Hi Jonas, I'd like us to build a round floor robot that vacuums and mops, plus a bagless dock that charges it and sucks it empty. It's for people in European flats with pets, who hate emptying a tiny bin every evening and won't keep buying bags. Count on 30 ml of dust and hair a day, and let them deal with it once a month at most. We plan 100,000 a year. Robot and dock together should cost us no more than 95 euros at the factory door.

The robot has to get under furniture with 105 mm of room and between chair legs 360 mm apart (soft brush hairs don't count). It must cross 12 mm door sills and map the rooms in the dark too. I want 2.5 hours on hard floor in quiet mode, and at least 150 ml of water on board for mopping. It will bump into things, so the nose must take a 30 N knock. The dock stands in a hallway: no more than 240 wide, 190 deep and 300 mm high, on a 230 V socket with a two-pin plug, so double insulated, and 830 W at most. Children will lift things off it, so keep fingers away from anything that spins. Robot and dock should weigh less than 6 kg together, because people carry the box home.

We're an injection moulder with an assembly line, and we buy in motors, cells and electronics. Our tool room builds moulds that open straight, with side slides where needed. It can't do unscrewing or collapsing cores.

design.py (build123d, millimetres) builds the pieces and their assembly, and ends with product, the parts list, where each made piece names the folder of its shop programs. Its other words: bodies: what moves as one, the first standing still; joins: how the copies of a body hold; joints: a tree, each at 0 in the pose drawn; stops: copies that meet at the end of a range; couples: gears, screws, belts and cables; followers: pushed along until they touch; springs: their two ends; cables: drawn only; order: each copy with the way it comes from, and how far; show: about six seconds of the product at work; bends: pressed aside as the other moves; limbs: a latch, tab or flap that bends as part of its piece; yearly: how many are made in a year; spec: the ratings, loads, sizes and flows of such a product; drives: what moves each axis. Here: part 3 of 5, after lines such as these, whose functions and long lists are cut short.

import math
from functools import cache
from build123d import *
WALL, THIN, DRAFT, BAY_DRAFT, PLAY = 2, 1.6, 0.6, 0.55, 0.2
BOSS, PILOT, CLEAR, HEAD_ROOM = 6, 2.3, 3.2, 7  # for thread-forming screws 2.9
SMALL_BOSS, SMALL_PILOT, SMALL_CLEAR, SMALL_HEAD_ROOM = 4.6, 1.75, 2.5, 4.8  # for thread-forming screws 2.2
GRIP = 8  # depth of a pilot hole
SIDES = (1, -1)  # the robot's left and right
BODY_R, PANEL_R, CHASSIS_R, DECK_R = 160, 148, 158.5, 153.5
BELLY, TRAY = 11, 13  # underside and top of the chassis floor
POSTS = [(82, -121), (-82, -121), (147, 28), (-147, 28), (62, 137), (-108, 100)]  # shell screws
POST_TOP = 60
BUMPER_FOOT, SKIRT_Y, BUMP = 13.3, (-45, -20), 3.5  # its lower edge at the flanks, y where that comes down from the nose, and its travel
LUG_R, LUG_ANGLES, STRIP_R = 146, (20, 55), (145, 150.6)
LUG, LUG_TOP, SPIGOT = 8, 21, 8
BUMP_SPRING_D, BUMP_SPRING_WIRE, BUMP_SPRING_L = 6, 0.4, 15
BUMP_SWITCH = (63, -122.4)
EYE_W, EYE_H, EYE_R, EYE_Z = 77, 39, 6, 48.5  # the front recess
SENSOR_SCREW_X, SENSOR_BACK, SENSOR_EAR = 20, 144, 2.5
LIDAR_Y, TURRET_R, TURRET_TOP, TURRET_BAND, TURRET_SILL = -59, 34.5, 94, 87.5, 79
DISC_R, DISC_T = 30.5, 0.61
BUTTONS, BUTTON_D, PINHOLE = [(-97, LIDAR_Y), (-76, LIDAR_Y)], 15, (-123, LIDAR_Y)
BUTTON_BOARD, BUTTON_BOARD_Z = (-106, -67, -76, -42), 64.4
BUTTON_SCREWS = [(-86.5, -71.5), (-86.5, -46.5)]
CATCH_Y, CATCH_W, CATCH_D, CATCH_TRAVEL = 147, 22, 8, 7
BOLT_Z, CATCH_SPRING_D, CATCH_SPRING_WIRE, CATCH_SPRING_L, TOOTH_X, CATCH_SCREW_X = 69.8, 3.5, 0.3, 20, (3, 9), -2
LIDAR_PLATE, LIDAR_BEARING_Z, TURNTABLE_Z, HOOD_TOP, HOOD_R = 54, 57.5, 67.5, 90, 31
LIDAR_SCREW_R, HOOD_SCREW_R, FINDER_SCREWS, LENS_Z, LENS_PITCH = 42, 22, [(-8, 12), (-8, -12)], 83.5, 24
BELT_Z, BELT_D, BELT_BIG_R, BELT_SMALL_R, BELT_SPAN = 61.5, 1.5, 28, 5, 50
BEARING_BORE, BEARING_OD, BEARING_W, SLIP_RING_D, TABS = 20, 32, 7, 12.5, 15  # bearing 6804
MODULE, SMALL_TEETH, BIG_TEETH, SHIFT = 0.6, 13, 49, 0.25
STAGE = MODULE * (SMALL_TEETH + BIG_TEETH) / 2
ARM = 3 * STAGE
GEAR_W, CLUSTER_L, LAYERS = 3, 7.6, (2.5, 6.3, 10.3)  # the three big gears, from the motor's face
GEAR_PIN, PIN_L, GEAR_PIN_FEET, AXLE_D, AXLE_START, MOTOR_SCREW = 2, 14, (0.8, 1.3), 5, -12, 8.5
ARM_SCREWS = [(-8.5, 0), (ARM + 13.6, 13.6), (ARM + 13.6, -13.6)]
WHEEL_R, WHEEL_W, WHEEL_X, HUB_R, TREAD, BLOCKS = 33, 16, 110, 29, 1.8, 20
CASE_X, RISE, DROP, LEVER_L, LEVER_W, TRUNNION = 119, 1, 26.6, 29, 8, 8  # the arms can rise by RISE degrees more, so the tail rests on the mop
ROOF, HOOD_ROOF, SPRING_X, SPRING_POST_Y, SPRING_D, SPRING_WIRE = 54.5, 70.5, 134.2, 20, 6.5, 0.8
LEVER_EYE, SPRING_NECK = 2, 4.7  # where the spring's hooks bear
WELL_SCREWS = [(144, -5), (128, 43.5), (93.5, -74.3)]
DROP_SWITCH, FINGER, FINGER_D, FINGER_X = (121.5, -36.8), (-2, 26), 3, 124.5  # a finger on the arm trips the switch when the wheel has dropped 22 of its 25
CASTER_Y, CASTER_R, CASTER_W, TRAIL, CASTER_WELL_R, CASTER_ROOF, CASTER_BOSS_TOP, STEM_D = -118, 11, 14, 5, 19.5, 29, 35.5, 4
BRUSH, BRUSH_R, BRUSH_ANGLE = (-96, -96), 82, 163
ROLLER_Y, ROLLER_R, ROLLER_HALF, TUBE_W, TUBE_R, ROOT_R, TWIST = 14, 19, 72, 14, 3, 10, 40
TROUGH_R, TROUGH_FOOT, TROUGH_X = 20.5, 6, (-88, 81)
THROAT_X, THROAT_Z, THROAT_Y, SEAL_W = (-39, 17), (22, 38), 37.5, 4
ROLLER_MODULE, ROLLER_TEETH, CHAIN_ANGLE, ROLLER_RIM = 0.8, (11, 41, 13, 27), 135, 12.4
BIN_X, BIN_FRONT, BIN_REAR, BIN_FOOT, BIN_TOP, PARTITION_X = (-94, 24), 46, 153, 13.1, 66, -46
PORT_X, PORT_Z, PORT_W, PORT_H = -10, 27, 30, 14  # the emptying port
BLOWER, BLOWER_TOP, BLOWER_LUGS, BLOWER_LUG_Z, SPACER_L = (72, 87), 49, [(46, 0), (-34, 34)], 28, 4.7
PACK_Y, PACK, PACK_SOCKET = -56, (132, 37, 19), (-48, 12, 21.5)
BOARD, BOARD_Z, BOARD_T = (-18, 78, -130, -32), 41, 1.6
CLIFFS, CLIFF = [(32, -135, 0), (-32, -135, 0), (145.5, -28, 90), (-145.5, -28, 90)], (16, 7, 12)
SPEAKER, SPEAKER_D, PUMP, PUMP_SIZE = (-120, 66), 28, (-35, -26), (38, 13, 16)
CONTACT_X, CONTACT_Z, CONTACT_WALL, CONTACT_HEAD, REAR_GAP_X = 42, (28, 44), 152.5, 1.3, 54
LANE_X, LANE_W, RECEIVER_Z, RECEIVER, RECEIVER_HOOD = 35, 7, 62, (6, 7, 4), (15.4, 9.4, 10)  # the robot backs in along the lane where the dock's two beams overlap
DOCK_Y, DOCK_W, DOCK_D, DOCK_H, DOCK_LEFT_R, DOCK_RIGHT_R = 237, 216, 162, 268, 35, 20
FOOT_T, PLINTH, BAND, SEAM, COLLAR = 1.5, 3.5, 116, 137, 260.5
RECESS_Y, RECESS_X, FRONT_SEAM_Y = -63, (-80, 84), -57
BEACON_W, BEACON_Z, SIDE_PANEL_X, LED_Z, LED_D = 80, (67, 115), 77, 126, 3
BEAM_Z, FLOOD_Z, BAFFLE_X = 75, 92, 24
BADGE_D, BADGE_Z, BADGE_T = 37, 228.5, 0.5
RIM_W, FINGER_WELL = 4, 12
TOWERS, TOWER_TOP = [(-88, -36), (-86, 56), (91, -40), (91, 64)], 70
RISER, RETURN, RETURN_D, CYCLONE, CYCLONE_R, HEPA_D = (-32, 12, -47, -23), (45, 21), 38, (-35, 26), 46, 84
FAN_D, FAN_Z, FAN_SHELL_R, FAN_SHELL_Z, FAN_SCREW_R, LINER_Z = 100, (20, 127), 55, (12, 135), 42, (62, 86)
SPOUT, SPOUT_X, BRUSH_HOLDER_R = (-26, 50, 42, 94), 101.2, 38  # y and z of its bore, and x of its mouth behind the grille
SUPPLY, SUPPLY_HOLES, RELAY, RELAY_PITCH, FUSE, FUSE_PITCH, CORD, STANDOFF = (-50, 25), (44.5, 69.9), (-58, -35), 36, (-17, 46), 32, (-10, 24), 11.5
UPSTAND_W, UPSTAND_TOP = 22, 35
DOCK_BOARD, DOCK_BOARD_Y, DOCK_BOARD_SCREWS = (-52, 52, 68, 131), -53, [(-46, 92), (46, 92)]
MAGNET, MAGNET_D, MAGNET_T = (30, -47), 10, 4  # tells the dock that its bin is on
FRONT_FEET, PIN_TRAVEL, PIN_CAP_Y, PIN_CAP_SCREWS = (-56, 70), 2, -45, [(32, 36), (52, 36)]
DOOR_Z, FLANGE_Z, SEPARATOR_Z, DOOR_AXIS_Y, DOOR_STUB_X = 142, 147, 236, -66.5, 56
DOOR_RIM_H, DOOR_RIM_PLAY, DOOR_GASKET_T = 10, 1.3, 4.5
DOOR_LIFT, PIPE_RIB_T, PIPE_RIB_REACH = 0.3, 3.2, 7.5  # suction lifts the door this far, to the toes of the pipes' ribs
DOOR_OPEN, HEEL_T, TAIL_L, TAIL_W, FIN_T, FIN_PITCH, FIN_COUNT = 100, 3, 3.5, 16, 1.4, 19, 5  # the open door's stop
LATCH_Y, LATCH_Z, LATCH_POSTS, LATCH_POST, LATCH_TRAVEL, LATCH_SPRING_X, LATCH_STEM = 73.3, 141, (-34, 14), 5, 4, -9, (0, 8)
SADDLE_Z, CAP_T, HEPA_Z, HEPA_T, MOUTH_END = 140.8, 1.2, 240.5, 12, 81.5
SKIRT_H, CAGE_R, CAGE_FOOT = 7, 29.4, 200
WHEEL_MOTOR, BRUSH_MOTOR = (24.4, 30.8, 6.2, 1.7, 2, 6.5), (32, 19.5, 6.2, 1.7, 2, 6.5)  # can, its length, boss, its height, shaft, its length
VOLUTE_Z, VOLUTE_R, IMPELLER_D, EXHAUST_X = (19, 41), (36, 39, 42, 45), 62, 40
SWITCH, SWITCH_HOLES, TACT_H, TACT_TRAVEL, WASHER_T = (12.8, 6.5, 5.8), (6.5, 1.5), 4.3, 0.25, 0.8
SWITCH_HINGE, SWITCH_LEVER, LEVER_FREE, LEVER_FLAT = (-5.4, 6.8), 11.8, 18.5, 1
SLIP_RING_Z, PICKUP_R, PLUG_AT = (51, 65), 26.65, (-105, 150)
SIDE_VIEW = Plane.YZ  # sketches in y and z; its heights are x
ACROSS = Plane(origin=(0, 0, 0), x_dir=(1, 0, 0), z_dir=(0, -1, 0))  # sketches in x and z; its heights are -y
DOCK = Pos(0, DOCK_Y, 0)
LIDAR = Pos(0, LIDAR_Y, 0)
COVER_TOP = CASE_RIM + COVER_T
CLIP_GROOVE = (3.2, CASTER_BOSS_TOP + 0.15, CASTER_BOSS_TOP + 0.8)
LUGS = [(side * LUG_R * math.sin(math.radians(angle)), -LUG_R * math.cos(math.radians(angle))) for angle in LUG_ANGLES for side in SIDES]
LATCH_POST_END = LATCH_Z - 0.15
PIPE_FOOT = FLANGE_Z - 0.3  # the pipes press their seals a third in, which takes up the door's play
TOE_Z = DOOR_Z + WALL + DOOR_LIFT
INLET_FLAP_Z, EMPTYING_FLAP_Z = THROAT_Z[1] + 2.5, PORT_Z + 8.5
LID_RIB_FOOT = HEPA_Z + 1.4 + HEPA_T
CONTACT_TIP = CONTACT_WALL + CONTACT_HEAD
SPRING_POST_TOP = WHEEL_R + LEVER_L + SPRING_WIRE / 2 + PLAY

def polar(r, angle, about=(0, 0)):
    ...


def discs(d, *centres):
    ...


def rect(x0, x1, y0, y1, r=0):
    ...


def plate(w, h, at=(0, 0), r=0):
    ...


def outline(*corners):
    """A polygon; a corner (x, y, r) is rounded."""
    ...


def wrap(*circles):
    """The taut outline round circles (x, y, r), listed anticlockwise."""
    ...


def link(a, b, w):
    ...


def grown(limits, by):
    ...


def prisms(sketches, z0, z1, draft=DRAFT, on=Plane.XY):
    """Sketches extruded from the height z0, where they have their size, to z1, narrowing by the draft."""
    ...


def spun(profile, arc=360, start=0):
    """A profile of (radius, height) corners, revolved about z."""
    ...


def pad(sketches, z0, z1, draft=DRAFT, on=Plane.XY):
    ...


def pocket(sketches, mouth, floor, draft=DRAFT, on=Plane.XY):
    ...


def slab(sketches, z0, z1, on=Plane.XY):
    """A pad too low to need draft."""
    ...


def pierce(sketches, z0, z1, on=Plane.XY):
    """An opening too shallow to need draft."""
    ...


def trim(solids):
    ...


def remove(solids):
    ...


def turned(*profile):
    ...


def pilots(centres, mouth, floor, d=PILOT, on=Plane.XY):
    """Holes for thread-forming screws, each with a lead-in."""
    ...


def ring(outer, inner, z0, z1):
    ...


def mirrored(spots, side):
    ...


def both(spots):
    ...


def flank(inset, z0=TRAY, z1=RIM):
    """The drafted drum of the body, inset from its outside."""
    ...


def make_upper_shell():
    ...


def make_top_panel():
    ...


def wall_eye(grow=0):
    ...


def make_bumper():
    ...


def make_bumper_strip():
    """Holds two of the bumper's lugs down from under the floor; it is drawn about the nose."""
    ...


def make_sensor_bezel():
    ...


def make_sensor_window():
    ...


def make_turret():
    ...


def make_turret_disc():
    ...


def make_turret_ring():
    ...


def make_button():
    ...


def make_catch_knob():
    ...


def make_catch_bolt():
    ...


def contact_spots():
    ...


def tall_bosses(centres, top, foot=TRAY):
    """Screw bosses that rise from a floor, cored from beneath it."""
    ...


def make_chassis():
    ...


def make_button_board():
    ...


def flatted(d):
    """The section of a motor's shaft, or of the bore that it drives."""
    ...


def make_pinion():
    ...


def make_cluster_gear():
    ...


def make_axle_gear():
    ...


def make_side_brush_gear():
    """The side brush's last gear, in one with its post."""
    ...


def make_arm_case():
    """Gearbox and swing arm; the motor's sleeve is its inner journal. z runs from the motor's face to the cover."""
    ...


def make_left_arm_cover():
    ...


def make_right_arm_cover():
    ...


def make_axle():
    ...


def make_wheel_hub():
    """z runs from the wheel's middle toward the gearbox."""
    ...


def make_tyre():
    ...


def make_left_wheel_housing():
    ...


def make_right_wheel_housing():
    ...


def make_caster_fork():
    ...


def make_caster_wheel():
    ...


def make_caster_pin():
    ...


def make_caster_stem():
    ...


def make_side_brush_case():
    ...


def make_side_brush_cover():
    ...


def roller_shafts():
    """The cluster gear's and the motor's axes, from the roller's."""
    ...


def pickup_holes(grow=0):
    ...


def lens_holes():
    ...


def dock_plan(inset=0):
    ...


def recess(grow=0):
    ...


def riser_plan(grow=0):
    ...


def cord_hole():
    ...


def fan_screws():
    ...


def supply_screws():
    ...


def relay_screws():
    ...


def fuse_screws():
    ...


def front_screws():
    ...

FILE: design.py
def make_dock_floor():
    with BuildPart() as floor:
        slab(dock_plan(0.3) - recess(), FOOT_T, PLINTH)
        # lip inside the housing, towers and bosses
        slab((dock_plan(2) - dock_plan(3.5)) & rect(-DOCK_W, DOCK_W, FRONT_SEAM_Y + 1, DOCK_D), PLINTH, PLINTH + 2.8)
        pad(discs(11, *TOWERS), PLINTH, TOWER_TOP - GRIP)
        pad(discs(BOSS, *TOWERS), TOWER_TOP - GRIP, TOWER_TOP)
        pocket(discs(7.6, *TOWERS), FOOT_T, TOWER_TOP - GRIP - WALL)
        pilots(TOWERS, TOWER_TOP, TOWER_TOP - GRIP - 0.5)
        tall_bosses(fan_screws(), FAN_SHELL_Z[0], PLINTH)
        tall_bosses(supply_screws() + relay_screws() + fuse_screws() + front_screws(), STANDOFF, PLINTH)
        pad([rect(x, x + THIN, RISER[2] + 2, RISER[3] - 2) for x in (RISER[0] + 8, RISER[1] - 9.6)], PLINTH, FAN_SHELL_Z[0])
        # upstand for the cord grip, with gussets, and ears behind the housing's wall
        half, rear = UPSTAND_W / 2, DOCK_D / 2 - 0.3
        side = [(half, 0), (half, -2), (half + 3, -2), (half + 3, -3.9), (half - 0.6, -3.9), (half - 0.6, -10), (half - 2.5, -10), (half - 2.5, -2.4)]
        pad(Pos(CORD[0], rear) * outline(*side, *mirrored(side[::-1], -1)), PLINTH, UPSTAND_TOP)
        pierce(cord_hole(), 3 - rear, -rear, ACROSS)
    return floor.part


def dock_feet():
    return [(-72, -46), (-68, 62), (88, -26), (76, 66)]


MOUTH_Z = PORT_Z + 1.8
MOUTH_FACE = ACROSS.location * Pos(0, MOUTH_Z, MOUTH_END) * Rot(-BAY_DRAFT, 0, 0) * Pos(0, -MOUTH_Z)  # it leans as the back of the robot's bin does


def mouth_plan(grow=0):
    return plate(40 + 2 * grow, 24.5 + 2 * grow, (PORT_X, MOUTH_Z), 4 + grow)


def bell_plan(grow=0):
    """The mouth's open end, 6.5 wider on each side than the robot's flap."""
    return plate(PORT_W + 17 + 2 * grow, 27.5 + 2 * grow, (PORT_X, MOUTH_Z + 0.4), 3 + grow)


def front_plan(inset):
    return (dock_plan(1.2 + inset) - recess(inset)) & rect(-DOCK_W, DOCK_W, -DOCK_D, FRONT_SEAM_Y - 0.3 + 9 * inset)


def make_dock_front():
    back, face = -RECESS_Y - WALL, -RECESS_Y
    with BuildPart() as front:
        slab(front_plan(0), PLINTH, BAND)
        pierce(front_plan(WALL), PLINTH, BAND)
        trim(prisms(rect(-DOCK_W, DOCK_W, PLINTH - 0.02, BAND), -FRONT_SEAM_Y, DOCK_D, 0.55, ACROSS))
        pierce(rect(-BEACON_W / 2, BEACON_W / 2, *BEACON_Z), face, face - 1, ACROSS)
        slab([rect(side * (BEACON_W / 2 + 0.6), side * SIDE_PANEL_X, *BEACON_Z, 1) for side in SIDES], face, face + 1, ACROSS)
        # a wide opening for the beacon that is seen from afar, a slot whose edges cut off the left and the right beam, and a baffle between them
        pierce([plate(30, 16, (0, FLOOD_Z), 2), plate(LANE_W, 10, (LANE_X, BEAM_Z)), mouth_plan(0.3)], face, back, ACROSS)
        pad(rect(BAFFLE_X - 0.7, BAFFLE_X + 0.7, BEAM_Z - 5, FLOOD_Z + 10), back, 0.5 - DOCK_BOARD_Y, on=ACROSS)
        # guides of the contacts, bosses and feet
        pad(discs(10.6, *contact_spots()), back, -PIN_CAP_Y, on=ACROSS)
        pad(discs(8, *contact_spots()), face, face + 9, on=ACROSS)
        pad(discs(SMALL_BOSS + 0.3, *PIN_CAP_SCREWS), back, -PIN_CAP_Y, on=ACROSS)
        pad(discs(BOSS, *DOCK_BOARD_SCREWS), back, -DOCK_BOARD_Y, on=ACROSS)
        pocket(discs(7.3, *contact_spots()), -PIN_CAP_Y, face, on=ACROSS)
        pocket(discs(4.35, *contact_spots()), face, face + 9, on=ACROSS)
        pilots(PIN_CAP_SCREWS, -PIN_CAP_Y, -PIN_CAP_Y + GRIP, SMALL_PILOT, ACROSS)
        pilots(DOCK_BOARD_SCREWS, -DOCK_BOARD_Y, back, on=ACROSS)
        pad([rect(x - 6, x + 6, STANDOFF - 0.07, STANDOFF + 2.4) for x in FRONT_FEET], back, back - 13, on=ACROSS)
        pierce(discs(CLEAR, *front_screws()), STANDOFF - 1, STANDOFF + 3)
    return front.part


def make_beacon_window():
    with BuildPart() as window:
        slab(plate(BEACON_W - 0.4, BEACON_Z[1] - BEACON_Z[0] - 0.4, r=0.6), 0, 1)
    return window.part


def make_light_pipe():
    """z runs inward from the band's face."""
    r = LED_D / 2
    with BuildPart() as pipe:
        turned((0, -0.2), (r - 0.4, -0.2), (r - 0.15, 0.1), (r + 0.02, 21.2), (r + 1.2, 21.2), (r + 1.2, 22.5), (0, 22.5))
    return pipe.part


def pin_profile():
    """z runs from the tip into the dock."""
    collar, end = DOCK_Y + RECESS_Y - CONTACT_TIP + PIN_TRAVEL, DOCK_Y + PIN_CAP_Y - CONTACT_TIP - PIN_TRAVEL
    return [(0, 0), (1.2, 0), (2, 0.8), (2, collar), (3.2, collar), (3.2, collar + 1), (2, collar + 1), (2, end - 0.4), (1.6, end), (0, end)]


def make_contact_pin():
    with BuildPart() as pin:
        turned(*pin_profile())
    return pin.part


def make_contact_cap():
    with BuildPart() as cap:
        slab(wrap((*PIN_CAP_SCREWS[0], 3.5), (*contact_spots()[0], 5.3), (*PIN_CAP_SCREWS[1], 3.5), (*contact_spots()[1], 5.3)), 0, WALL)
        pierce([discs(SMALL_CLEAR, *PIN_CAP_SCREWS), discs(2.2, *contact_spots())], 0, WALL)
    return cap.part


def make_dock_board():
    with BuildPart() as board:
        slab(rect(*DOCK_BOARD, 2), 0, BOARD_T)
        pierce(discs(CLEAR, *DOCK_BOARD_SCREWS), 0, BOARD_T)
    return board.part


def make_suction_mouth():
    with BuildPart() as mouth:
        slab(mouth_plan(3), -RECESS_Y, 3 - RECESS_Y, ACROSS)
        slab(bell_plan(3), 3 - RECESS_Y, MOUTH_END + 1, ACROSS)
        pierce(mouth_plan(-0.6), -RECESS_Y, 5.5 - RECESS_Y, ACROSS)
        pierce(bell_plan(), 5.5 - RECESS_Y, MOUTH_END + 1, ACROSS)
        split(bisect_by=Plane(MOUTH_FACE), keep=Keep.BOTTOM)
    return mouth.part


def make_mouth_seal():
    with BuildPart() as seal:
        slab(bell_plan(3.8) - bell_plan(), 0, 4)
    return seal.part


def make_riser():
    foot, top = FAN_SHELL_Z[0], SEAM + WALL
    with BuildPart() as riser:
        pad(riser_plan(), top, foot, 0.52)
        pad(mouth_plan(0.1), -RISER[2] - 7, 5 - RECESS_Y, on=ACROSS)
        pocket(riser_plan(-1.8), top, foot + WALL, 0.52)
        pocket(mouth_plan(-1.6), 5 - RECESS_Y, -RISER[2] - 9, on=ACROSS)
    return riser.part


def fan_drum(inset, foot=FAN_SHELL_Z[0]):
    return prisms(discs(2 * (FAN_SHELL_R - inset)), FAN_SHELL_Z[1], foot, 0.52)[0]


def spout_plan(grow=0, top=SPOUT[3]):
    return rect(*grown((SPOUT[0] - RETURN[1], SPOUT[1] - RETURN[1], SPOUT[2], top), grow), 3 + grow)


def make_fan_shell():
    """Shut but for its spout, which leads the motor's air to the grille and keeps it from the mains parts."""
    z0, mouth = FAN_SHELL_Z[0], SPOUT_X - RETURN[0]
    with BuildPart() as shell:
        add(fan_drum(0))
        add(prisms(spout_plan(2.3), 18, mouth, on=SIDE_VIEW)[0] - prisms(spout_plan(), mouth, 17, on=SIDE_VIEW)[0])
        remove(fan_drum(WALL, z0 + WALL))
        pocket(spout_plan(-1, LINER_Z[0]), mouth, 18, on=SIDE_VIEW)
        pad(discs(40), z0 + WALL, z0 + 16)
        pocket(discs(36.2), z0 + 16, z0 + WALL)
        pierce([discs(2.6, *both([(BRUSH_HOLDER_R, 0)])), discs(CLEAR, *[polar(FAN_SCREW_R, 90 + 120 * k) for k in range(3)])], z0, z0 + WALL)
    return shell.part


def make_dock_exhaust_filter():
    """A pad behind the grille, on which the spout's rim seals."""
    with BuildPart() as foam:
        slab(spout_plan(WALL + 1), 0, 6)
    return foam.part


def make_fan_cup():
    z = FAN_SHELL_Z[0] + WALL
    with BuildPart() as cup:
        turned((8, z), (18.3, z), (18.4, z + 14), (12.6, z + 14), (12.6, FAN_Z[0]), (8, FAN_Z[0]))
    return cup.part


def make_fan_collar():
    top, r, bore = SEAM - WALL + 1, FAN_D / 2, FAN_D / 2 - 0.35
    with BuildPart() as collar:
        turned((bore, FAN_Z[1] - 10), (r + 2.95, FAN_Z[1] - 10), (r + 3.05, FAN_Z[1] + 3), (RETURN_D / 2 + 4, FAN_Z[1] + 3), (RETURN_D / 2 + 4, top), (RETURN_D / 2, top), (RETURN_D / 2, FAN_Z[1]), (bore, FAN_Z[1]))
    return collar.part


def make_fan_liner():
    """It lies 14 above the motor's brushes."""
    with BuildPart() as liner:
        turned((FAN_SHELL_R - 8.4, LINER_Z[0]), (FAN_SHELL_R - 2.1, LINER_Z[0]), (FAN_SHELL_R - 1.85, LINER_Z[1]), (FAN_SHELL_R - 8, LINER_Z[1]))
    return liner.part


def make_riser_seal():
    with BuildPart() as seal:
        slab(riser_plan(4) - riser_plan(-1.5), 0, 4)
    return seal.part


def make_fan_seal():
    with BuildPart() as seal:
        add(ring(RETURN_D + 7, RETURN_D - 4, 0, 4))
    return seal.part


# ======== The dock's bin

def bin_drum(inset, z0=SEAM, z1=COLLAR):
    """The bin's drafted outside, inset."""
    return prisms(dock_plan(inset - 0.1 + (COLLAR - z1) * 0.0091), z1, z0, 0.52)[0]


def door_opening(grow=0):
    return outline(*[(x + grow * math.copysign(1, x), y + grow * math.copysign(1, y), r + grow) for x, y, r in ((-92, -57, 22), (95, -57, 8), (95, 63, 8), (-92, 63, 22))])


def hinge_screws():
    return both([(DOOR_STUB_X, DOOR_AXIS_Y - 5)])


def along_hinge(count):
    return [FIN_PITCH * (k - (count - 1) / 2) for k in range(count)]


def open_door_y(z, depth=0):
    """Where the open door passes this height, at a depth under its inner face."""
    angle = math.radians(DOOR_OPEN)
    return DOOR_AXIS_Y + (WALL / 2 - depth - (z - DOOR_Z - 1) * math.cos(angle)) / math.sin(angle)


def latch_screws():
    return [(x, LATCH_Y) for x in LATCH_POSTS]


def make_dock_bin():
    with BuildPart() as tub:
        add(bin_drum(0))
        remove([bin_drum(1.8, SEPARATOR_Z), bin_drum(2.8, FLANGE_Z + WALL, SEPARATOR_Z)])
        pocket(dock_plan(2.9), SEAM, FLANGE_Z)
        pierce(door_opening(), FLANGE_Z, FLANGE_Z + WALL)
        # saddles of the door's hinge; posts of its bolt, the seat of the bolt's spring and the notch for its thumb pad
        pad([rect(x - 3, x + 3, DOOR_AXIS_Y - 8, DOOR_AXIS_Y + 4, 1) for x, _ in hinge_screws()], FLANGE_Z, SADDLE_Z)
        pocket([rect(x - 4, x + 4, DOOR_AXIS_Y - 2.15, DOOR_AXIS_Y + 2.15) for x, _ in hinge_screws()], SADDLE_Z, DOOR_Z + 3.1)
        # the open door's heel lies against fins and its tails against a rib, which spares the hinge
        fin_foot, rib_y, rib_half = SEAM + 0.3, open_door_y(DOOR_Z + 1 + TAIL_L - PLAY), FIN_PITCH * (FIN_COUNT - 1) / 2
        pad([rect(x - FIN_T / 2, x + FIN_T / 2, 1.5 - DOCK_D / 2, open_door_y(fin_foot, HEEL_T) + 0.1) for x in along_hinge(FIN_COUNT)], FLANGE_Z, fin_foot)
        slab(rect(-rib_half, rib_half, rib_y, rib_y + WALL), FLANGE_Z, FLANGE_Z - WALL)
        end = LATCH_SPRING_X - CATCH_SPRING_L
        pad(discs(BOSS + 0.6, *latch_screws()), FLANGE_Z, LATCH_Z + WALL)
        slab(discs(LATCH_POST, *latch_screws()), LATCH_Z + WALL, LATCH_POST_END)
        slab(discs(BOSS, *latch_screws()), FLANGE_Z + WALL, DOOR_Z + GRIP + 1.4)
        pad(rect(end - 1.4, end + 14, LATCH_Y - 3.3, LATCH_Y + 3.3) - rect(end, 0, LATCH_Y - 2, LATCH_Y + 2), FLANGE_Z, LATCH_Z + WALL + PLAY)
        pocket(rect(LATCH_STEM[0] - LATCH_TRAVEL - 0.4, LATCH_STEM[1] + 0.4, LATCH_Y, DOCK_D), SEAM, LATCH_Z + WALL + 0.3)
        pilots(hinge_screws(), SADDLE_Z, FLANGE_Z + 1.2)
        pilots(latch_screws(), LATCH_POST_END, DOOR_Z + GRIP)
        pierce(discs(BADGE_D + 0.3, (0, BADGE_Z)), DOCK_D / 2 + 1, DOCK_D / 2 - 0.2 - BADGE_T, ACROSS)
    return tub.part


def make_badge():
    with BuildPart() as badge:
        slab(discs(BADGE_D), 0, BADGE_T)
    return badge.part


def door_ports():
    return [riser_plan(-2), discs(RETURN_D - 5, RETURN)]

def make_dump_door():
    tab = outline((-4, DOOR_Z), (3, DOOR_Z), (3, DOOR_Z + WALL), (1, DOOR_Z + WALL), (0.9, FLANGE_Z - 0.6), (-0.6, FLANGE_Z - 0.6), (-4, DOOR_Z + 1))
    with BuildPart() as door:
        slab([door_opening(5.5)] + [rect(side * (DOOR_STUB_X - 15), side * (DOOR_STUB_X - 3.3), -58, DOOR_AXIS_Y - 2) for side in SIDES], DOOR_Z, DOOR_Z + WALL)
        # heel and tails that stop it when it is open
        slab(rect(15 - DOOR_STUB_X, DOOR_STUB_X - 15, -53, DOOR_AXIS_Y - 1), DOOR_Z + WALL - HEEL_T, DOOR_Z + WALL)
        slab([rect(x - TAIL_W / 2, x + TAIL_W / 2, DOOR_AXIS_Y, DOOR_AXIS_Y - TAIL_L) for x in along_hinge(FIN_COUNT - 1)], DOOR_Z, DOOR_Z + WALL)
        pad([rect(x - 0.8, x + 0.8, -52, 56) for x in (-78, -62, -46, 80)] + [rect(x - 0.8, x + 0.8, -14, 64) for x in (-26, -9, 9)], DOOR_Z, SEAM + 0.8)
        # a rim that enters the opening carries the hold of bolt and hinges out to the gasket's corners
        pad(door_opening(-DOOR_RIM_PLAY), DOOR_Z + WALL, DOOR_Z + WALL + DOOR_RIM_H)
        pocket(door_opening(-DOOR_RIM_PLAY - THIN), DOOR_Z + WALL + DOOR_RIM_H, DOOR_Z + WALL)
        seat, floor = door.faces().filter_by(Plane.XY).group_by(Axis.Z)[-2].sort_by(SortBy.AREA)
        fillet(seat.inner_wires()[0].edges() + floor.outer_wire().edges(), THIN / 2)
        for side in SIDES:
            slab(discs(4, (DOOR_AXIS_Y, DOOR_Z + 1)), side * (DOOR_STUB_X - 12), side * (DOOR_STUB_X + 3), SIDE_VIEW)
        add(prisms(tab, 5.5 - LATCH_Y, 0.6 - LATCH_Y, 0, ACROSS)[0] & prisms(rect(-9, 9, LATCH_Y - 5.5, LATCH_Y - 0.8), DOOR_Z, FLANGE_Z)[0])  # its ramp pushes the bolt aside as the door shuts
        pad(discs(MAGNET_D + 3.2, MAGNET), DOOR_Z, DOOR_Z - MAGNET_T)
        pocket(discs(MAGNET_D + 0.2, MAGNET), DOOR_Z - MAGNET_T, DOOR_Z)
        pierce(door_ports() + [rect(x - 3.3, x + 3.3, DOOR_AXIS_Y + 3, DOOR_AXIS_Y + 5) for x, _ in hinge_screws()], DOOR_Z, DOOR_Z + WALL)
    return door.part


def make_hinge_cap():
    """Shuts a saddle of the door's hinge; its lip keeps it from turning on its screw."""
    with BuildPart() as cap:
        slab(rect(-3, 3, -7.9, 4.2), -CAP_T, 0)
        slab(rect(-3, 3, 3.1, 4.2), 0, 1.5)
        pierce(discs(CLEAR), -CAP_T, 0)
    return cap.part


def make_door_gasket():
    with BuildPart() as gasket:
        slab(door_opening(4.5) - door_opening(-0.5), 0, DOOR_GASKET_T)
    return gasket.part


def make_door_bolt():
    """It slides on two shouldered posts, by a thumb pad on the bin's back, and lets the door fall."""
    z0, z1, (x0, x1), front, outside = LATCH_Z, LATCH_Z + WALL, LATCH_STEM, LATCH_Y - 4.2, DOCK_D / 2 - 0.6
    with BuildPart() as bolt:
        slab(rect(LATCH_POSTS[0] - 5, LATCH_POSTS[1] + LATCH_TRAVEL + 5, front, LATCH_Y + 4.2, 1) + rect(x0, x1, LATCH_Y, outside + 1), z0, z1)
        pierce([link((x, y), (x + LATCH_TRAVEL, y), LATCH_POST + 0.25) for x, y in latch_screws()] + [rect(-4.5, 3.5 + LATCH_TRAVEL, front, LATCH_Y - 0.3)], z0, z1)
        slab(rect(-8, -1, front, LATCH_Y + 1.5), DOOR_Z - WALL, DOOR_Z)  # tongue under the door's tab
        pad(rect(LATCH_SPRING_X, LATCH_SPRING_X + 1.8, LATCH_Y - 1.8, LATCH_Y + 1.8), z1, FLANGE_Z - 0.3)
        thumb = rect(x0 - 7, x1 + 7, outside, outside + 1.8) + [plate(1.4, 1.6, ((x0 + x1) / 2 + 3.6 * k, outside + 1.8)) for k in range(-2, 3)]
        for z in (SEAM + 1, z0 + 9):
            pad(thumb, z0, z)
    return bolt.part


def ribbed(pipe, y):
    """A pipe's plan with a rib to each side. The ribs end in toes, which keep the door down on the seals of its ports."""
    box = pipe.bounding_box()
    with BuildSketch() as s:
        add([pipe, rect(box.min.X - PIPE_RIB_REACH, box.max.X + PIPE_RIB_REACH, y - PIPE_RIB_T / 2, y + PIPE_RIB_T / 2)])
        fillet([v for v in s.vertices() if abs(v.Y - y) < PIPE_RIB_T / 2 + 0.1 and box.min.X - 1 < v.X < box.max.X + 1], THIN / 2)
    return s.sketch


def make_separator():
    """Its cross ribs stand under the lid's, so the suction that lifts it and draws the lid down is taken between them and not by the weld."""
    z0, z1 = SEPARATOR_Z, SEPARATOR_Z + WALL
    with BuildPart() as lid:
        add(bin_drum(1.83, z0, z0 + SKIRT_H))  # skirt for a shear weld
        pocket(dock_plan(3.6), z0 + SKIRT_H, z1)
        pad(ribbed(discs(RETURN_D + 1.6, RETURN), RETURN[1]), z0, TOE_Z, 0.52)
        pierce(discs(RETURN_D + 9, RETURN), PIPE_FOOT, TOE_Z)
        pad(discs(HEPA_D + 3.6, CYCLONE), z1, z1 + 8)
        struts = [rect(x0, 100, y - THIN / 2, y + THIN / 2) - discs(HEPA_D + 2, CYCLONE) for x0, y in ((-90, -56), (-98, -32), (-20, -4), (-10, 46))]
        pad(struts, z1, LID_RIB_FOOT - PLAY)
        pocket(discs(HEPA_D + 0.4, CYCLONE), z1 + 8, HEPA_Z)
        pierce(discs(HEPA_D - 6, CYCLONE), z1, HEPA_Z)
        pocket(discs(RETURN_D - 2, RETURN), z1, PIPE_FOOT, 0.52)
        slab(discs(2 * CYCLONE_R - 3.8, CYCLONE) - discs(2 * CYCLONE_R - 6.4, CYCLONE), z0 - 1.5, z0)  # tongue that locates the weld
        pierce(discs(2 * CAGE_R + 1.6, CYCLONE), z0, z1)
    return lid.part


def cyclone_channel(grow):
    x = CYCLONE[0] + CYCLONE_R - 1.8
    return rect(x - 17 - grow, x - 0.5 + grow, RISER[3] - 8, CYCLONE[1])


def make_cyclone():
    """Pipe, tangential inlet, barrel, and a skirt under which the dirt flies out into the bin."""
    top, knee, mouth = SEPARATOR_Z, 205, 192
    barrel = lambda inset: Pos(CYCLONE) * spun([(0, mouth), (38 - inset, mouth), (CYCLONE_R - 0.35 - inset, knee), (CYCLONE_R - inset, top), (0, top)])
    with BuildPart() as cyclone:
        add(barrel(0))
        pad(ribbed(riser_plan(0.6), RISER[3] - 11), top, TOE_Z, 0.52)
        pierce(riser_plan(5), PIPE_FOOT, TOE_Z)
        pad(cyclone_channel(1.8), top, knee + 4)
        remove(barrel(1.8))
        pocket(riser_plan(-1.2), top, PIPE_FOOT, 0.52)
        pocket(cyclone_channel(0), top, knee + 5.8)
    return cyclone.part


def cage_cone():
    return prisms(discs(2 * CAGE_R), HEPA_Z, CAGE_FOOT)[0]


def make_mesh_cage():
    """It hangs by its flange under the filter, and lifts out to be washed."""
    with BuildPart() as cage:
        add(cage_cone())
        slab(discs(HEPA_D - 6.6), SEPARATOR_Z + WALL, HEPA_Z)
        pocket(discs(2 * CAGE_R - 4), HEPA_Z, CAGE_FOOT + 1.8)
        remove([slot & cage_cone() for slot in prisms([Rot(0, 0, 30 * k) * rect(CAGE_R - 5, CAGE_R + 3, -5.2, 5.2) for k in range(12)], HEPA_Z, CAGE_FOOT + 5)])
    return cage.part


def make_filter_mesh():
    foot, top = CAGE_FOOT + 2, SEPARATOR_Z + WALL
    r = lambda z: CAGE_R + 0.02 - (HEPA_Z - z) * math.tan(math.radians(DRAFT))
    with BuildPart() as mesh:
        turned((r(foot), foot), (r(foot) + 0.3, foot), (r(top) + 0.3, top), (r(top), top))
    return mesh.part


def make_dock_hepa_filter():
    with BuildPart() as pack:
        slab(discs(HEPA_D), 0, HEPA_T)
        pierce([slot & discs(HEPA_D - 5) for slot in (plate(2.4, HEPA_D, (5 * k, 0)) for k in range(-7, 8))], HEPA_T, 1.5)
    return pack.part


def make_dock_filter_seal():
    with BuildPart() as seal:
        add(ring(HEPA_D, HEPA_D - 12, 0, 2))
    return seal.part


def lid_plan(inset=0):
    x0, x1, y = -DOCK_W / 2 + RIM_W + FINGER_WELL + inset, DOCK_W / 2 - RIM_W - 0.4 - inset, DOCK_D / 2 - RIM_W - 0.4 - inset
    return outline((x0, -y, 26 - inset), (x1, -y, DOCK_RIGHT_R - RIM_W - inset), (x1, y, DOCK_RIGHT_R - RIM_W - inset), (x0, y, 26 - inset))


def make_dock_collar():
    with BuildPart() as collar:
        pad(dock_plan(-0.3), COLLAR, DOCK_H)
        chamfer(collar.edges().group_by(Axis.Z)[-1], 0.8)
        pocket(dock_plan(RIM_W - 0.3), DOCK_H, COLLAR + WALL)
        slab(dock_plan(1.85) - dock_plan(3.4), COLLAR - 3, COLLAR)  # tongue that locates the weld
        pad(lid_plan(4.9), COLLAR + WALL, DOCK_H - WALL)  # rim that carries the lid and squeezes its gasket
        pocket(lid_plan(6.5), DOCK_H - WALL, COLLAR)
    return collar.part


def make_dock_lid():
    with BuildPart() as lid:
        slab(lid_plan(), DOCK_H - WALL, DOCK_H)
        chamfer(lid.edges().group_by(Axis.Z)[-1], 0.6)
        # plug for the gasket, and ribs that bear the fan's suction and hold the filter down
        pad(lid_plan(9.3), DOCK_H - WALL, COLLAR)
        pocket(lid_plan(10.5), COLLAR, DOCK_H - WALL)
        pad([rect(x - THIN / 2, x + THIN / 2, -66.6, 66.6) for x in range(-57, 64, 30)], DOCK_H - WALL, LID_RIB_FOOT)
    return lid.part


def make_lid_gasket():
    with BuildPart() as gasket:
        slab(lid_plan(5.1) - lid_plan(9.3), 0, 5)
    return gasket.part


# ======== Bought parts

def pan_screw(d, length, head, height, point):
    with BuildPart() as screw:
        turned((0, -length), (d / 10 if point > d / 2 else d * 0.38, -length), (d / 2, point - length), (d / 2, 0), (head / 2, 0), (head / 2, height * 0.55), (head / 3, height), (0, height))
        pocket([plate(head / 2, d / 5), plate(d / 5, head / 2)], height, height * 0.4, 0)
    return screw.part


def make_tapping_screw(d, length):
    return pan_screw(d, length, 1.9 * d, 0.83 * d, 0.8 * d)


def make_machine_screw(d, length):
    return pan_screw(d, length, 2 * d, 0.82 * d, 0.12 * d)


def make_pin(d, length):
    with BuildPart() as pin:
        Cylinder(d / 2, length, align=(Align.CENTER, Align.CENTER, Align.MIN))
        chamfer(pin.edges().filter_by(GeomType.CIRCLE), d / 10)
    return pin.part


def make_sleeve(outer, inner, length):
    """Washers, bushes and bearing rings."""
    with BuildPart() as sleeve:
        add(ring(outer, inner, 0, length))
    return sleeve.part


def coil(outer, wire, fitted):
    return make_sleeve(outer, outer - 2 * wire, fitted)


def make_wheel_spring():
    length, r = WHEEL_SPRING[1] - WHEEL_SPRING[0], (SPRING_D - SPRING_WIRE) / 2
    with BuildPart() as spring:
        add(ring(SPRING_D, SPRING_D - 2 * SPRING_WIRE, 2 * r, length - 2 * r))
        for z, way in ((r, 1), (length - r, -1)):
            slab((discs(SPRING_D, (0, z)) - discs(SPRING_D - 2 * SPRING_WIRE, (0, z))) & plate(2 * SPRING_D, length, (0, length / 2)), -SPRING_WIRE / 2, SPRING_WIRE / 2, ACROSS)
            slab(plate(2 * r, SPRING_WIRE / 2), z + way * r, z + way * (r + SPRING_WIRE))
    return spring.part


def make_return_spring():
    return coil(BUMP_SPRING_D, BUMP_SPRING_WIRE, BUMP_SPRING_L)


def make_catch_spring():
    return coil(CATCH_SPRING_D, CATCH_SPRING_WIRE, CATCH_SPRING_L)


def make_e_clip():
    with BuildPart() as clip:
        slab(discs(7) - discs(3.2) - outline((0, 0), (4, -3), (4, 3)), 0, 0.6)
    return clip.part


def make_motor(sizes, screw, screw_r=MOTOR_SCREW, encoder=False):
    """The can's face lies on z = 0 and its screws along y."""
    can, length, boss, boss_h, shaft, _ = sizes
    with BuildPart() as motor:
        turned((0, boss_h), (boss / 2, boss_h), (boss / 2, 0), (can / 2 - 0.6, 0), (can / 2, -0.6), (can / 2, -length), (0, -length))
        if encoder:
            slab(discs(can - 0.4), -length, -length - BOARD_T)
            slab(rect(-6.5, 6.5, 7.6, 10), -length - BOARD_T, -length - 6)
        else:
            slab([plate(2, 0.5, (0, side * can / 3)) for side in SIDES], -length, -length - 2.5)
        pierce(discs(shaft + 0.1), boss_h, -length - BOARD_T)
        pierce(discs(screw, (0, screw_r), (0, -screw_r)), 0, -4)
    return motor.part


def make_rotor(sizes, encoder=False):
    _, length, _, boss_h, shaft, reach = sizes
    with BuildPart() as rotor:
        slab(discs(shaft), boss_h + 0.2, -length - 3 * encoder)
        slab(flatted(shaft), boss_h + 0.2, reach)
        if encoder:
            slab(discs(14), -length - 2.8, -length - 5.8)  # its magnet disc
    return rotor.part


def volute(inset):
    """A spiral that widens from the tongue round to the outlet."""
    tongue, side, back, front = (r - inset for r in VOLUTE_R)
    start = polar(tongue, -38)
    with BuildSketch() as s:
        with BuildLine():
            ThreePointArc(start, polar((tongue + side) / 2, 26), (0, side))
            ThreePointArc((0, side), (-back, 0), (0, -front))
            Polyline((0, -front), (EXHAUST_X, -front), (EXHAUST_X, start[1] - inset * 1.6), start)
        make_face()
    return s.sketch


def make_blower():
    z0, z1 = VOLUTE_Z
    with BuildPart() as blower:
        slab(volute(0), z0, z1)
        slab([link((0, 0), at, 12) for at in BLOWER_LUGS], BLOWER_LUG_Z, BLOWER_LUG_Z + WALL)
        slab(discs(37), z1, BLOWER_TOP)
        slab(discs(36), z0, TRAY + 1)
        pierce(volute(1.5), z0 + 1.5, z1 - 1.5)
        pierce(discs(26), z1 - 2, BLOWER_TOP)
        pierce([discs(3.1), discs(6, *BLOWER_LUGS)], TRAY + 3, z1)
    return blower.part


def impeller(d, z0, z1):
    slab(discs(d), z0, z0 + 1.2)
    slab([Rot(0, 0, 40 * k) * link((d / 5, 0), polar(d / 2 - 1, -35), 1) for k in range(9)], z0 + 1.2, z1)


def make_blower_impeller():
    with BuildPart() as wheel:
        impeller(IMPELLER_D, VOLUTE_Z[0] + 3, VOLUTE_Z[1] - 4)
        slab(discs(3), TRAY + 3.1, VOLUTE_Z[0] + 3)
    return wheel.part


def make_grommet():
    with BuildPart() as grommet:
        turned((2, -1.5), (4.5, -1.5), (4.5, 0), (3, 0), (3, WALL), (4.5, WALL), (4.5, WALL + 1.5), (2, WALL + 1.5))
    return grommet.part


def make_duckbill_valve():
    """It opens toward -z."""
    with BuildPart() as valve:
        turned((0, -5.6), (1.2, -5.6), (3.4, -2.2), (3.05, -1.85), (3.05, 0), (4.6, 0), (4.6, 1.2), (1.4, 1.2), (1.4, -2), (0, -4.8))
    return valve.part


def make_pump():
    w, d, h = PUMP_SIZE
    with BuildPart() as pump:
        slab(plate(w, d), 0, h)
        chamfer(pump.edges().filter_by(Axis.X).group_by(Axis.Z)[-1], 3)
        slab(discs(3, (0, h - 5)), -w / 2, -w / 2 - 5, SIDE_VIEW)
    return pump.part


def make_battery():
    length, width, height = PACK
    with BuildPart() as pack:
        slab(plate(width, height, (0, height / 2), height / 2 - 0.5), -length / 2, length / 2, SIDE_VIEW)
        slab(plate(14.9, 5.8, PACK_SOCKET[:2]), height / 2, PACK_SOCKET[2])  # JST XH, 5 pins
    return pack.part


def make_cliff_sensor():
    w, d, h = CLIFF
    with BuildPart() as sensor:
        slab(plate(w, d), 0, h)
        slab(discs(4, (-3, 0), (3, 0)), 0, -1.2)
    return sensor.part


def make_speaker():
    r = SPEAKER_D / 2
    with BuildPart() as speaker:
        turned((0, 1.2), (r - 1.5, 0.6), (r - 1.5, 0), (r, 0), (r, 2.5), (7, 3), (7, 5), (0, 5))
    return speaker.part


def make_switch_case():
    """Its foot lies on y = 0."""
    (w, h, t), (pitch, up) = SWITCH, SWITCH_HOLES
    with BuildPart() as case:
        slab(rect(-w / 2, w / 2, 0, h) - discs(2, *both([(pitch / 2, up)])), -t / 2, t / 2)
        slab([rect(5 * k - 0.6, 5 * k + 0.6, -3.5, 0) for k in (-1, 0, 1)], -0.25, 0.25)
    return case.part


def make_switch_lever():
    """It turns about the origin."""
    with BuildPart() as lever:
        slab(discs(0.6) + rect(0, SWITCH_LEVER, -0.15, 0.15), -1.6, 1.6)
    return lever.part


def make_tact_switch():
    with BuildPart() as switch:
        slab(plate(6, 6), 0, 3.5)
        slab([plate(9, 0.7, (0, side * 2.25)) for side in SIDES], 0, 0.3)
        pierce(discs(3.6), 3.5, 2.2)
    return switch.part


def make_tact_plunger():
    with BuildPart() as plunger:
        slab(discs(3.5), 2.2 + TACT_TRAVEL, TACT_H)
    return plunger.part


def make_obstacle_sensor():
    with BuildPart() as sensor:
        slab(plate(2 * SENSOR_SCREW_X + 8, 14, r=2) - discs(SMALL_CLEAR, *both([(SENSOR_SCREW_X, 0)])), 0, SENSOR_EAR)
        slab(plate(2 * SENSOR_SCREW_X - 6, 14), SENSOR_EAR, 5)
        slab(discs(7, (-8, 0), (8, 0)), 5, 8)
    return sensor.part


def make_wall_sensor():
    with BuildPart() as sensor:
        slab(wall_eye(), -BODY_R, -124, SIDE_VIEW)
        trim(flank(0.1))
    return sensor.part


def make_beacon_receiver():
    w, h, depth = RECEIVER
    with BuildPart() as receiver:
        slab(plate(w, h), 0, depth)
        slab(discs(4), depth, depth + 1.2)
    return receiver.part


def make_magnet():
    with BuildPart() as magnet:
        slab(discs(MAGNET_D), 0, MAGNET_T)
    return magnet.part


def make_slip_ring():
    with BuildPart() as stator:
        add(ring(SLIP_RING_D, 5.2, *SLIP_RING_Z))
    return stator.part


def make_slip_ring_rotor():
    with BuildPart() as rotor:
        slab(discs(5), SLIP_RING_Z[0] + 2, TURNTABLE_Z + WALL)
    return rotor.part


def make_pickup():
    with BuildPart() as pickup:
        slab(plate(8.4, 4), 0, 3.2)
        pierce(plate(2.8, 4), 0.8, 3.2)
        pierce(pickup_holes(), 0, 2)
    return pickup.part


def make_range_finder():
    foot = TURNTABLE_Z + WALL
    with BuildPart() as finder:
        slab(rect(-14, -3.5, -17.5, 17.5, 1.5), foot, HOOD_TOP - 2.5)
        slab(discs(6, *lens_holes()), -14, -24.5, SIDE_VIEW)
        pierce(discs(2, *FINDER_SCREWS), foot, foot + 5)
    return finder.part


def make_belt():
    path = wrap((0, 0, BELT_BIG_R), (-BELT_SPAN, 0, BELT_SMALL_R)).wire()
    with BuildPart() as belt:
        with BuildSketch(Plane(path @ 0, z_dir=path % 0)):
            Circle(BELT_D / 2)
        sweep(path=path)
    return belt.part


def make_vacuum_motor():
    (z0, z1), r = FAN_Z, FAN_D / 2
    with BuildPart() as motor:
        turned((0, z0), (13, z0), (13, z0 + 12), (30, z0 + 18), (36, z0 + 26), (36, z1 - 40), (r, z1 - 36), (r, z1), (0, z1))
        pierce(discs(FAN_D - 2), z1 - 32, z1 - 1)
        pierce([discs(RETURN_D - 4), discs(8.2)], z1 - 1, z1)
        pierce(discs(8.2), z0 + 3, z1)
        pierce(discs(8, *[polar(43, 30 * k) for k in range(12)]), z1 - 42, z1 - 32)
        slab([rect(side * 33, side * 44, -7, 7) for side in SIDES], z0 + 16, z0 + 28)  # brush holders
    return motor.part


def make_vacuum_rotor():
    z0, z1 = FAN_Z
    with BuildPart() as rotor:
        impeller(FAN_D - 10, z1 - 16, z1 - 4)
        slab(discs(8), z0 + 3.1, z1 - 16)
    return rotor.part


def make_power_supply():
    with BuildPart() as supply:
        slab(plate(50.8, 76.2) - discs(CLEAR, *[(x - SUPPLY[0], y - SUPPLY[1]) for x, y in supply_screws()]), 0, BOARD_T)
        slab([plate(24, 22, (-4, -2)), discs(16, (10, 21))], BOARD_T, 22)
        slab([rect(-23, -20, -24, 24), discs(10, (14, -14), (2, -21))], BOARD_T, 17)
        slab([plate(12, 8, (0, side * 33)) for side in SIDES], BOARD_T, 11)
    return supply.part


def make_relay():
    with BuildPart() as relay:
        slab(link((-RELAY_PITCH / 2, 0), (RELAY_PITCH / 2, 0), 8) - discs(CLEAR, *both([(RELAY_PITCH / 2, 0)])), 0, WALL)
        slab(plate(27, 18, r=1), 0, 15)
    return relay.part


def make_fuse_holder():
    with BuildPart() as holder:
        slab(link((0, -FUSE_PITCH / 2), (0, FUSE_PITCH / 2), 8) - discs(CLEAR, (0, -FUSE_PITCH / 2), (0, FUSE_PITCH / 2)), 0, WALL)
        slab(plate(10, 25, r=1), 0, 13)
    return holder.part


def make_strain_relief():
    with BuildPart() as bush:
        turned((3, 6), (7, 6), (7, 0), (5.45, 0), (5.45, -2.2), (6, -2.2), (4.6, -9), (3, -9))
        pierce([rect(-8, 8, side * 4.9, side * 8) for side in SIDES], 0, -9)
    return bush.part


def make_mains_plug():
    """CEE 7/17."""
    with BuildPart() as plug:
        turned((0, 0), (18.4, 0), (18.4, 17.5), (19.25, 17.5), (19.25, 21), (10, 30), (8, 38), (4.5, 62), (0, 62))
        slab(discs(4.8, (-9.5, 0), (9.5, 0)), 0, -19)
    return plug.part


def make_foot():
    with BuildPart() as foot:
        turned((0, 0), (6, 0), (5, -FOOT_T), (0, -FOOT_T))
    return foot.part


# ======== Places

def facing(at, way, x_dir=None):
    """A place whose z points the given way."""
    return Plane(origin=at, x_dir=x_dir, z_dir=way).location


def copies(piece, places):
    return [place * piece for place in places]


def at_height(spots, z, on=Location()):
    return [on * Pos(x, y, z) for x, y in spots]


def from_below(spots, z, on=Location()):
    return [place * Rot(180, 0, 0) for place in at_height(spots, z, on)]


def in_each(frames, spots, z):
    return [place for frame in frames for place in at_height(spots, z, frame)]


UP, DOWN, AHEAD, BACK, LEFT, RIGHT = (0, 0, 1), (0, 0, -1), (0, -1, 0), (0, 1, 0), (1, 0, 0), (-1, 0, 0)
LEANING = math.tan(math.radians(BAY_DRAFT))  # how far a drafted wall leans in each millimetre
ARMS = [facing((side * CASE_X, -ARM, WHEEL_R), (side, 0, 0), BACK) for side in SIDES]
AXLES = [arm * Pos(ARM, 0) for arm in ARMS]
WHEELS = [axle * Pos(0, 0, WHEEL_X - CASE_X) for axle in AXLES]
BRUSH_DRIVE = facing((BRUSH[0] + ARM, BRUSH[1], TRAY + COVER_TOP), DOWN, RIGHT)
GEARBOXES = [*ARMS, BRUSH_DRIVE]
BRUSH_HUB = Pos(BRUSH) * Rot(0, 0, BRUSH_ANGLE)
CASTER = Pos(0, CASTER_Y)
ROLLER = facing((0, ROLLER_Y, ROLLER_R), LEFT, BACK)
ROLLER_DRIVE = ROLLER * Pos(0, 0, TROUGH_X[1])
IDLE_END = facing((-ROLLER_HALF, ROLLER_Y, ROLLER_R), RIGHT, AHEAD)
IN_MESH = Rot(0, 0, CHAIN_ANGLE - 180)
ROLLER_CLUSTER_AT, ROLLER_MOTOR_AT = [ROLLER_DRIVE * Pos(at) * IN_MESH for at in roller_shafts()]
LIDAR_MOTOR_AT = LIDAR * Pos(-BELT_SPAN, 0, LIDAR_PLATE)
MOTOR_SCREWS = [(0, side * MOTOR_SCREW) for side in SIDES]
SENSOR = facing((0, -SENSOR_BACK, EYE_Z), AHEAD, LEFT)
BUMP_SWITCHES = [facing((side * BUMP_SWITCH[0], BUMP_SWITCH[1], TRAY + SWITCH[2] / 2), (0, 0, side), (-side, 0, 0)) for side in SIDES]
DROP_SWITCHES = [facing((side * DROP_SWITCH[0], DROP_SWITCH[1], ROOF + SWITCH[2] / 2), (0, 0, -side), (side, 0, 0)) for side in SIDES]
LEVERS = [switch * Pos(SWITCH_HINGE) * Rot(0, 0, LEVER_FREE) for switch in BUMP_SWITCHES + DROP_SWITCHES]
HOOD = facing((LANE_X, CONTACT_WALL + 0.1 - (RECEIVER_Z - TRAY) * LEANING, RECEIVER_Z), (0, 1, LEANING), LEFT)
RECEIVERS = [HOOD * Pos(side * LANE_W / 2, 0, -RECEIVER_HOOD[2]) for side in SIDES]
WHEEL_MOTORS = [ARMS[0], ARMS[1] * Rot(0, 0, 180)]
THROAT = (sum(THROAT_X) / 2, sum(THROAT_Z) / 2)
THROAT_LEAN = (THROAT[1] - TRAY) * LEANING
INLET_FLAP = facing((THROAT[0], BIN_FRONT + THIN + 1.27, INLET_FLAP_Z), (0, 1, LEANING), RIGHT)
EMPTYING_FLAP = facing((PORT_X, BIN_REAR - (BIN_TOP - EMPTYING_FLAP_Z) * LEANING, EMPTYING_FLAP_Z), (0, 1, -LEANING), RIGHT)
FAN = DOCK * Pos(RETURN)
DOCK_FACE = DOCK * ACROSS.location

WHEEL_SPRING = (-ARM + LEVER_EYE / 2 - 0.6, SPRING_POST_Y + (SPRING_NECK + SPRING_WIRE) / 2)  # y of its ends
BUMP_SPRING_Y, BUMP_SPRING_Z = LUGS[0][1] + LUG / 2, TRAY + BUMP_SPRING_D / 2
CATCH_SPRING_Z, LATCH_SPRING_Z = BOLT_Z + 0.85, (LATCH_Z + WALL + FLANGE_Z) / 2

if __name__ == "__main__":
    screw, short_screw, long_screw = (make_tapping_screw(2.9, length) for length in (9.5, 8, 13))
    small_screw, washer = make_tapping_screw(2.2, 6.5), make_sleeve(9, CLEAR, WASHER_T)
    assembly = Compound(children=[
        make_chassis(),  # Chassis-1
        make_upper_shell(),  # Upper shell-1
        *copies(screw, from_below(POSTS, POST_TOP - WALL)),  # Shell screw
        make_top_panel(),  # Top panel-1
        LIDAR * make_turret(),  # Turret-1
        LIDAR * Pos(0, 0, TURRET_TOP - DISC_T) * make_turret_disc(),  # Turret disc-1
        LIDAR * make_turret_ring(),  # Turret ring-1
        *copies(make_button(), at_height(BUTTONS, 0)),  # Button
        Pos(0, 0, BUTTON_BOARD_Z) * make_button_board(),  # Button board-1
        *copies(make_tact_switch(), at_height(BUTTONS, BUTTON_BOARD_Z + BOARD_T)),  # Button switch
        *copies(make_tact_plunger(), at_height(BUTTONS, BUTTON_BOARD_Z + BOARD_T)),  # Button switch plunger
        *copies(small_screw, from_below(BUTTON_SCREWS, BUTTON_BOARD_Z)),  # Button board screw
        Pos(0, CATCH_Y) * make_catch_knob(),  # Catch knob-1
        Pos(0, CATCH_Y) * make_catch_bolt(),  # Catch bolt-1
        *copies(small_screw, from_below([(CATCH_SCREW_X, CATCH_Y)], BOLT_Z + 0.4)),  # Catch screw
        *copies(make_catch_spring(), [facing(at, RIGHT) for at in ((-TOOTH_X[1], CATCH_Y, CATCH_SPRING_Z), (LATCH_SPRING_X, DOCK_Y + LATCH_Y, LATCH_SPRING_Z))]),  # Catch spring

        make_bumper(),  # Bumper-1
        *copies(make_bumper_strip(), [Rot(0, 0, side * sum(LUG_ANGLES) / 2) for side in SIDES]),  # Bumper strip
        *copies(small_screw, from_below(LUGS, BUMPER_FOOT - WALL)),  # Bumper screw
        make_sensor_bezel(),  # Sensor bezel-1
        make_sensor_window(),  # Sensor window-1
        SENSOR * make_obstacle_sensor(),  # Obstacle sensor-1
        *copies(small_screw, from_below(both([(SENSOR_SCREW_X, 0)]), 0, SENSOR)),  # Obstacle sensor screw
        make_wall_sensor(),  # Wall sensor-1
        *copies(make_return_spring(), [facing((x, BUMP_SPRING_Y, BUMP_SPRING_Z), BACK) for x, _ in LUGS[:2]] + [facing((x, DOCK_Y + PIN_CAP_Y, z), AHEAD) for x, z in contact_spots()]),  # Return spring
        *copies(make_switch_case(), BUMP_SWITCHES + DROP_SWITCHES),  # Microswitch
        *copies(make_switch_lever(), LEVERS),  # Microswitch lever

        *copies(make_arm_case(), ARMS),  # Arm case
        ARMS[0] * make_left_arm_cover(),  # Left arm cover-1
        ARMS[1] * make_right_arm_cover(),  # Right arm cover-1
        *copies(small_screw, in_each(ARMS, ARM_SCREWS, COVER_TOP)),  # Arm cover screw
        *copies(make_motor(WHEEL_MOTOR, 2, encoder=True), WHEEL_MOTORS),  # Wheel motor
        *copies(make_rotor(WHEEL_MOTOR, encoder=True), ARMS),  # Wheel motor rotor
        *copies(make_machine_screw(2, 4), in_each([*GEARBOXES, LIDAR_MOTOR_AT], MOTOR_SCREWS, WALL)),  # Motor screw
        *copies(make_pinion(), in_each(GEARBOXES, [(0, 0)], WALL + PLAY)),  # Pinion
        *copies(make_pin(GEAR_PIN, PIN_L), [box * Pos(k * STAGE, 0, foot) for box in GEARBOXES for k, foot in enumerate(GEAR_PIN_FEET, 1)]),  # Gear pin
        *copies(make_cluster_gear(), [box * Pos(k * STAGE, 0, LAYERS[k - 1]) for box in GEARBOXES for k in (1, 2)]),  # Cluster gear
        *copies(make_axle_gear(), AXLES),  # Axle gear
        *copies(make_axle(), AXLES),  # Axle
        *copies(make_sleeve(9, AXLE_D + 0.04, 5), AXLES),  # Axle bush
        *copies(make_wheel_hub(), WHEELS),  # Wheel hub
        *copies(make_tyre(), WHEELS),  # Tyre
        make_left_wheel_housing(),  # Left wheel housing-1
        make_right_wheel_housing(),  # Right wheel housing-1
        *copies(screw, at_height(both(WELL_SCREWS), WHEEL_R + WALL)),  # Wheel housing screw
        *copies(make_wheel_spring(), [facing((side * SPRING_X, WHEEL_SPRING[0], WHEEL_R + LEVER_L), BACK, LEFT) for side in SIDES]),  # Wheel spring
        *copies(short_screw, at_height(both([(SPRING_X, SPRING_POST_Y)]), SPRING_POST_TOP)),  # Spring post screw
        CASTER * make_caster_fork(),  # Caster fork-1
        CASTER * make_caster_stem(),  # Caster stem-1
        CASTER * Pos(0, 0, CLIP_GROOVE[1] + 0.02) * make_e_clip(),  # Caster clip-1
        CASTER * facing((0, TRAIL, CASTER_R), LEFT) * make_caster_wheel(),  # Caster wheel-1
        CASTER * facing((0, TRAIL, CASTER_R), LEFT) * make_caster_pin(),  # Caster pin-1

        BRUSH_DRIVE * make_side_brush_case(),  # Side brush case-1
        BRUSH_DRIVE * make_side_brush_cover(),  # Side brush cover-1
        BRUSH_DRIVE * make_motor(BRUSH_MOTOR, 2),  # Side brush motor-1
        BRUSH_DRIVE * make_rotor(BRUSH_MOTOR),  # Side brush motor rotor-1
        BRUSH_DRIVE * Pos(ARM, 0) * Rot(0, 0, round((360 - BRUSH_ANGLE) * BIG_TEETH / 360) * 360 / BIG_TEETH) * make_side_brush_gear(),  # Side brush gear-1
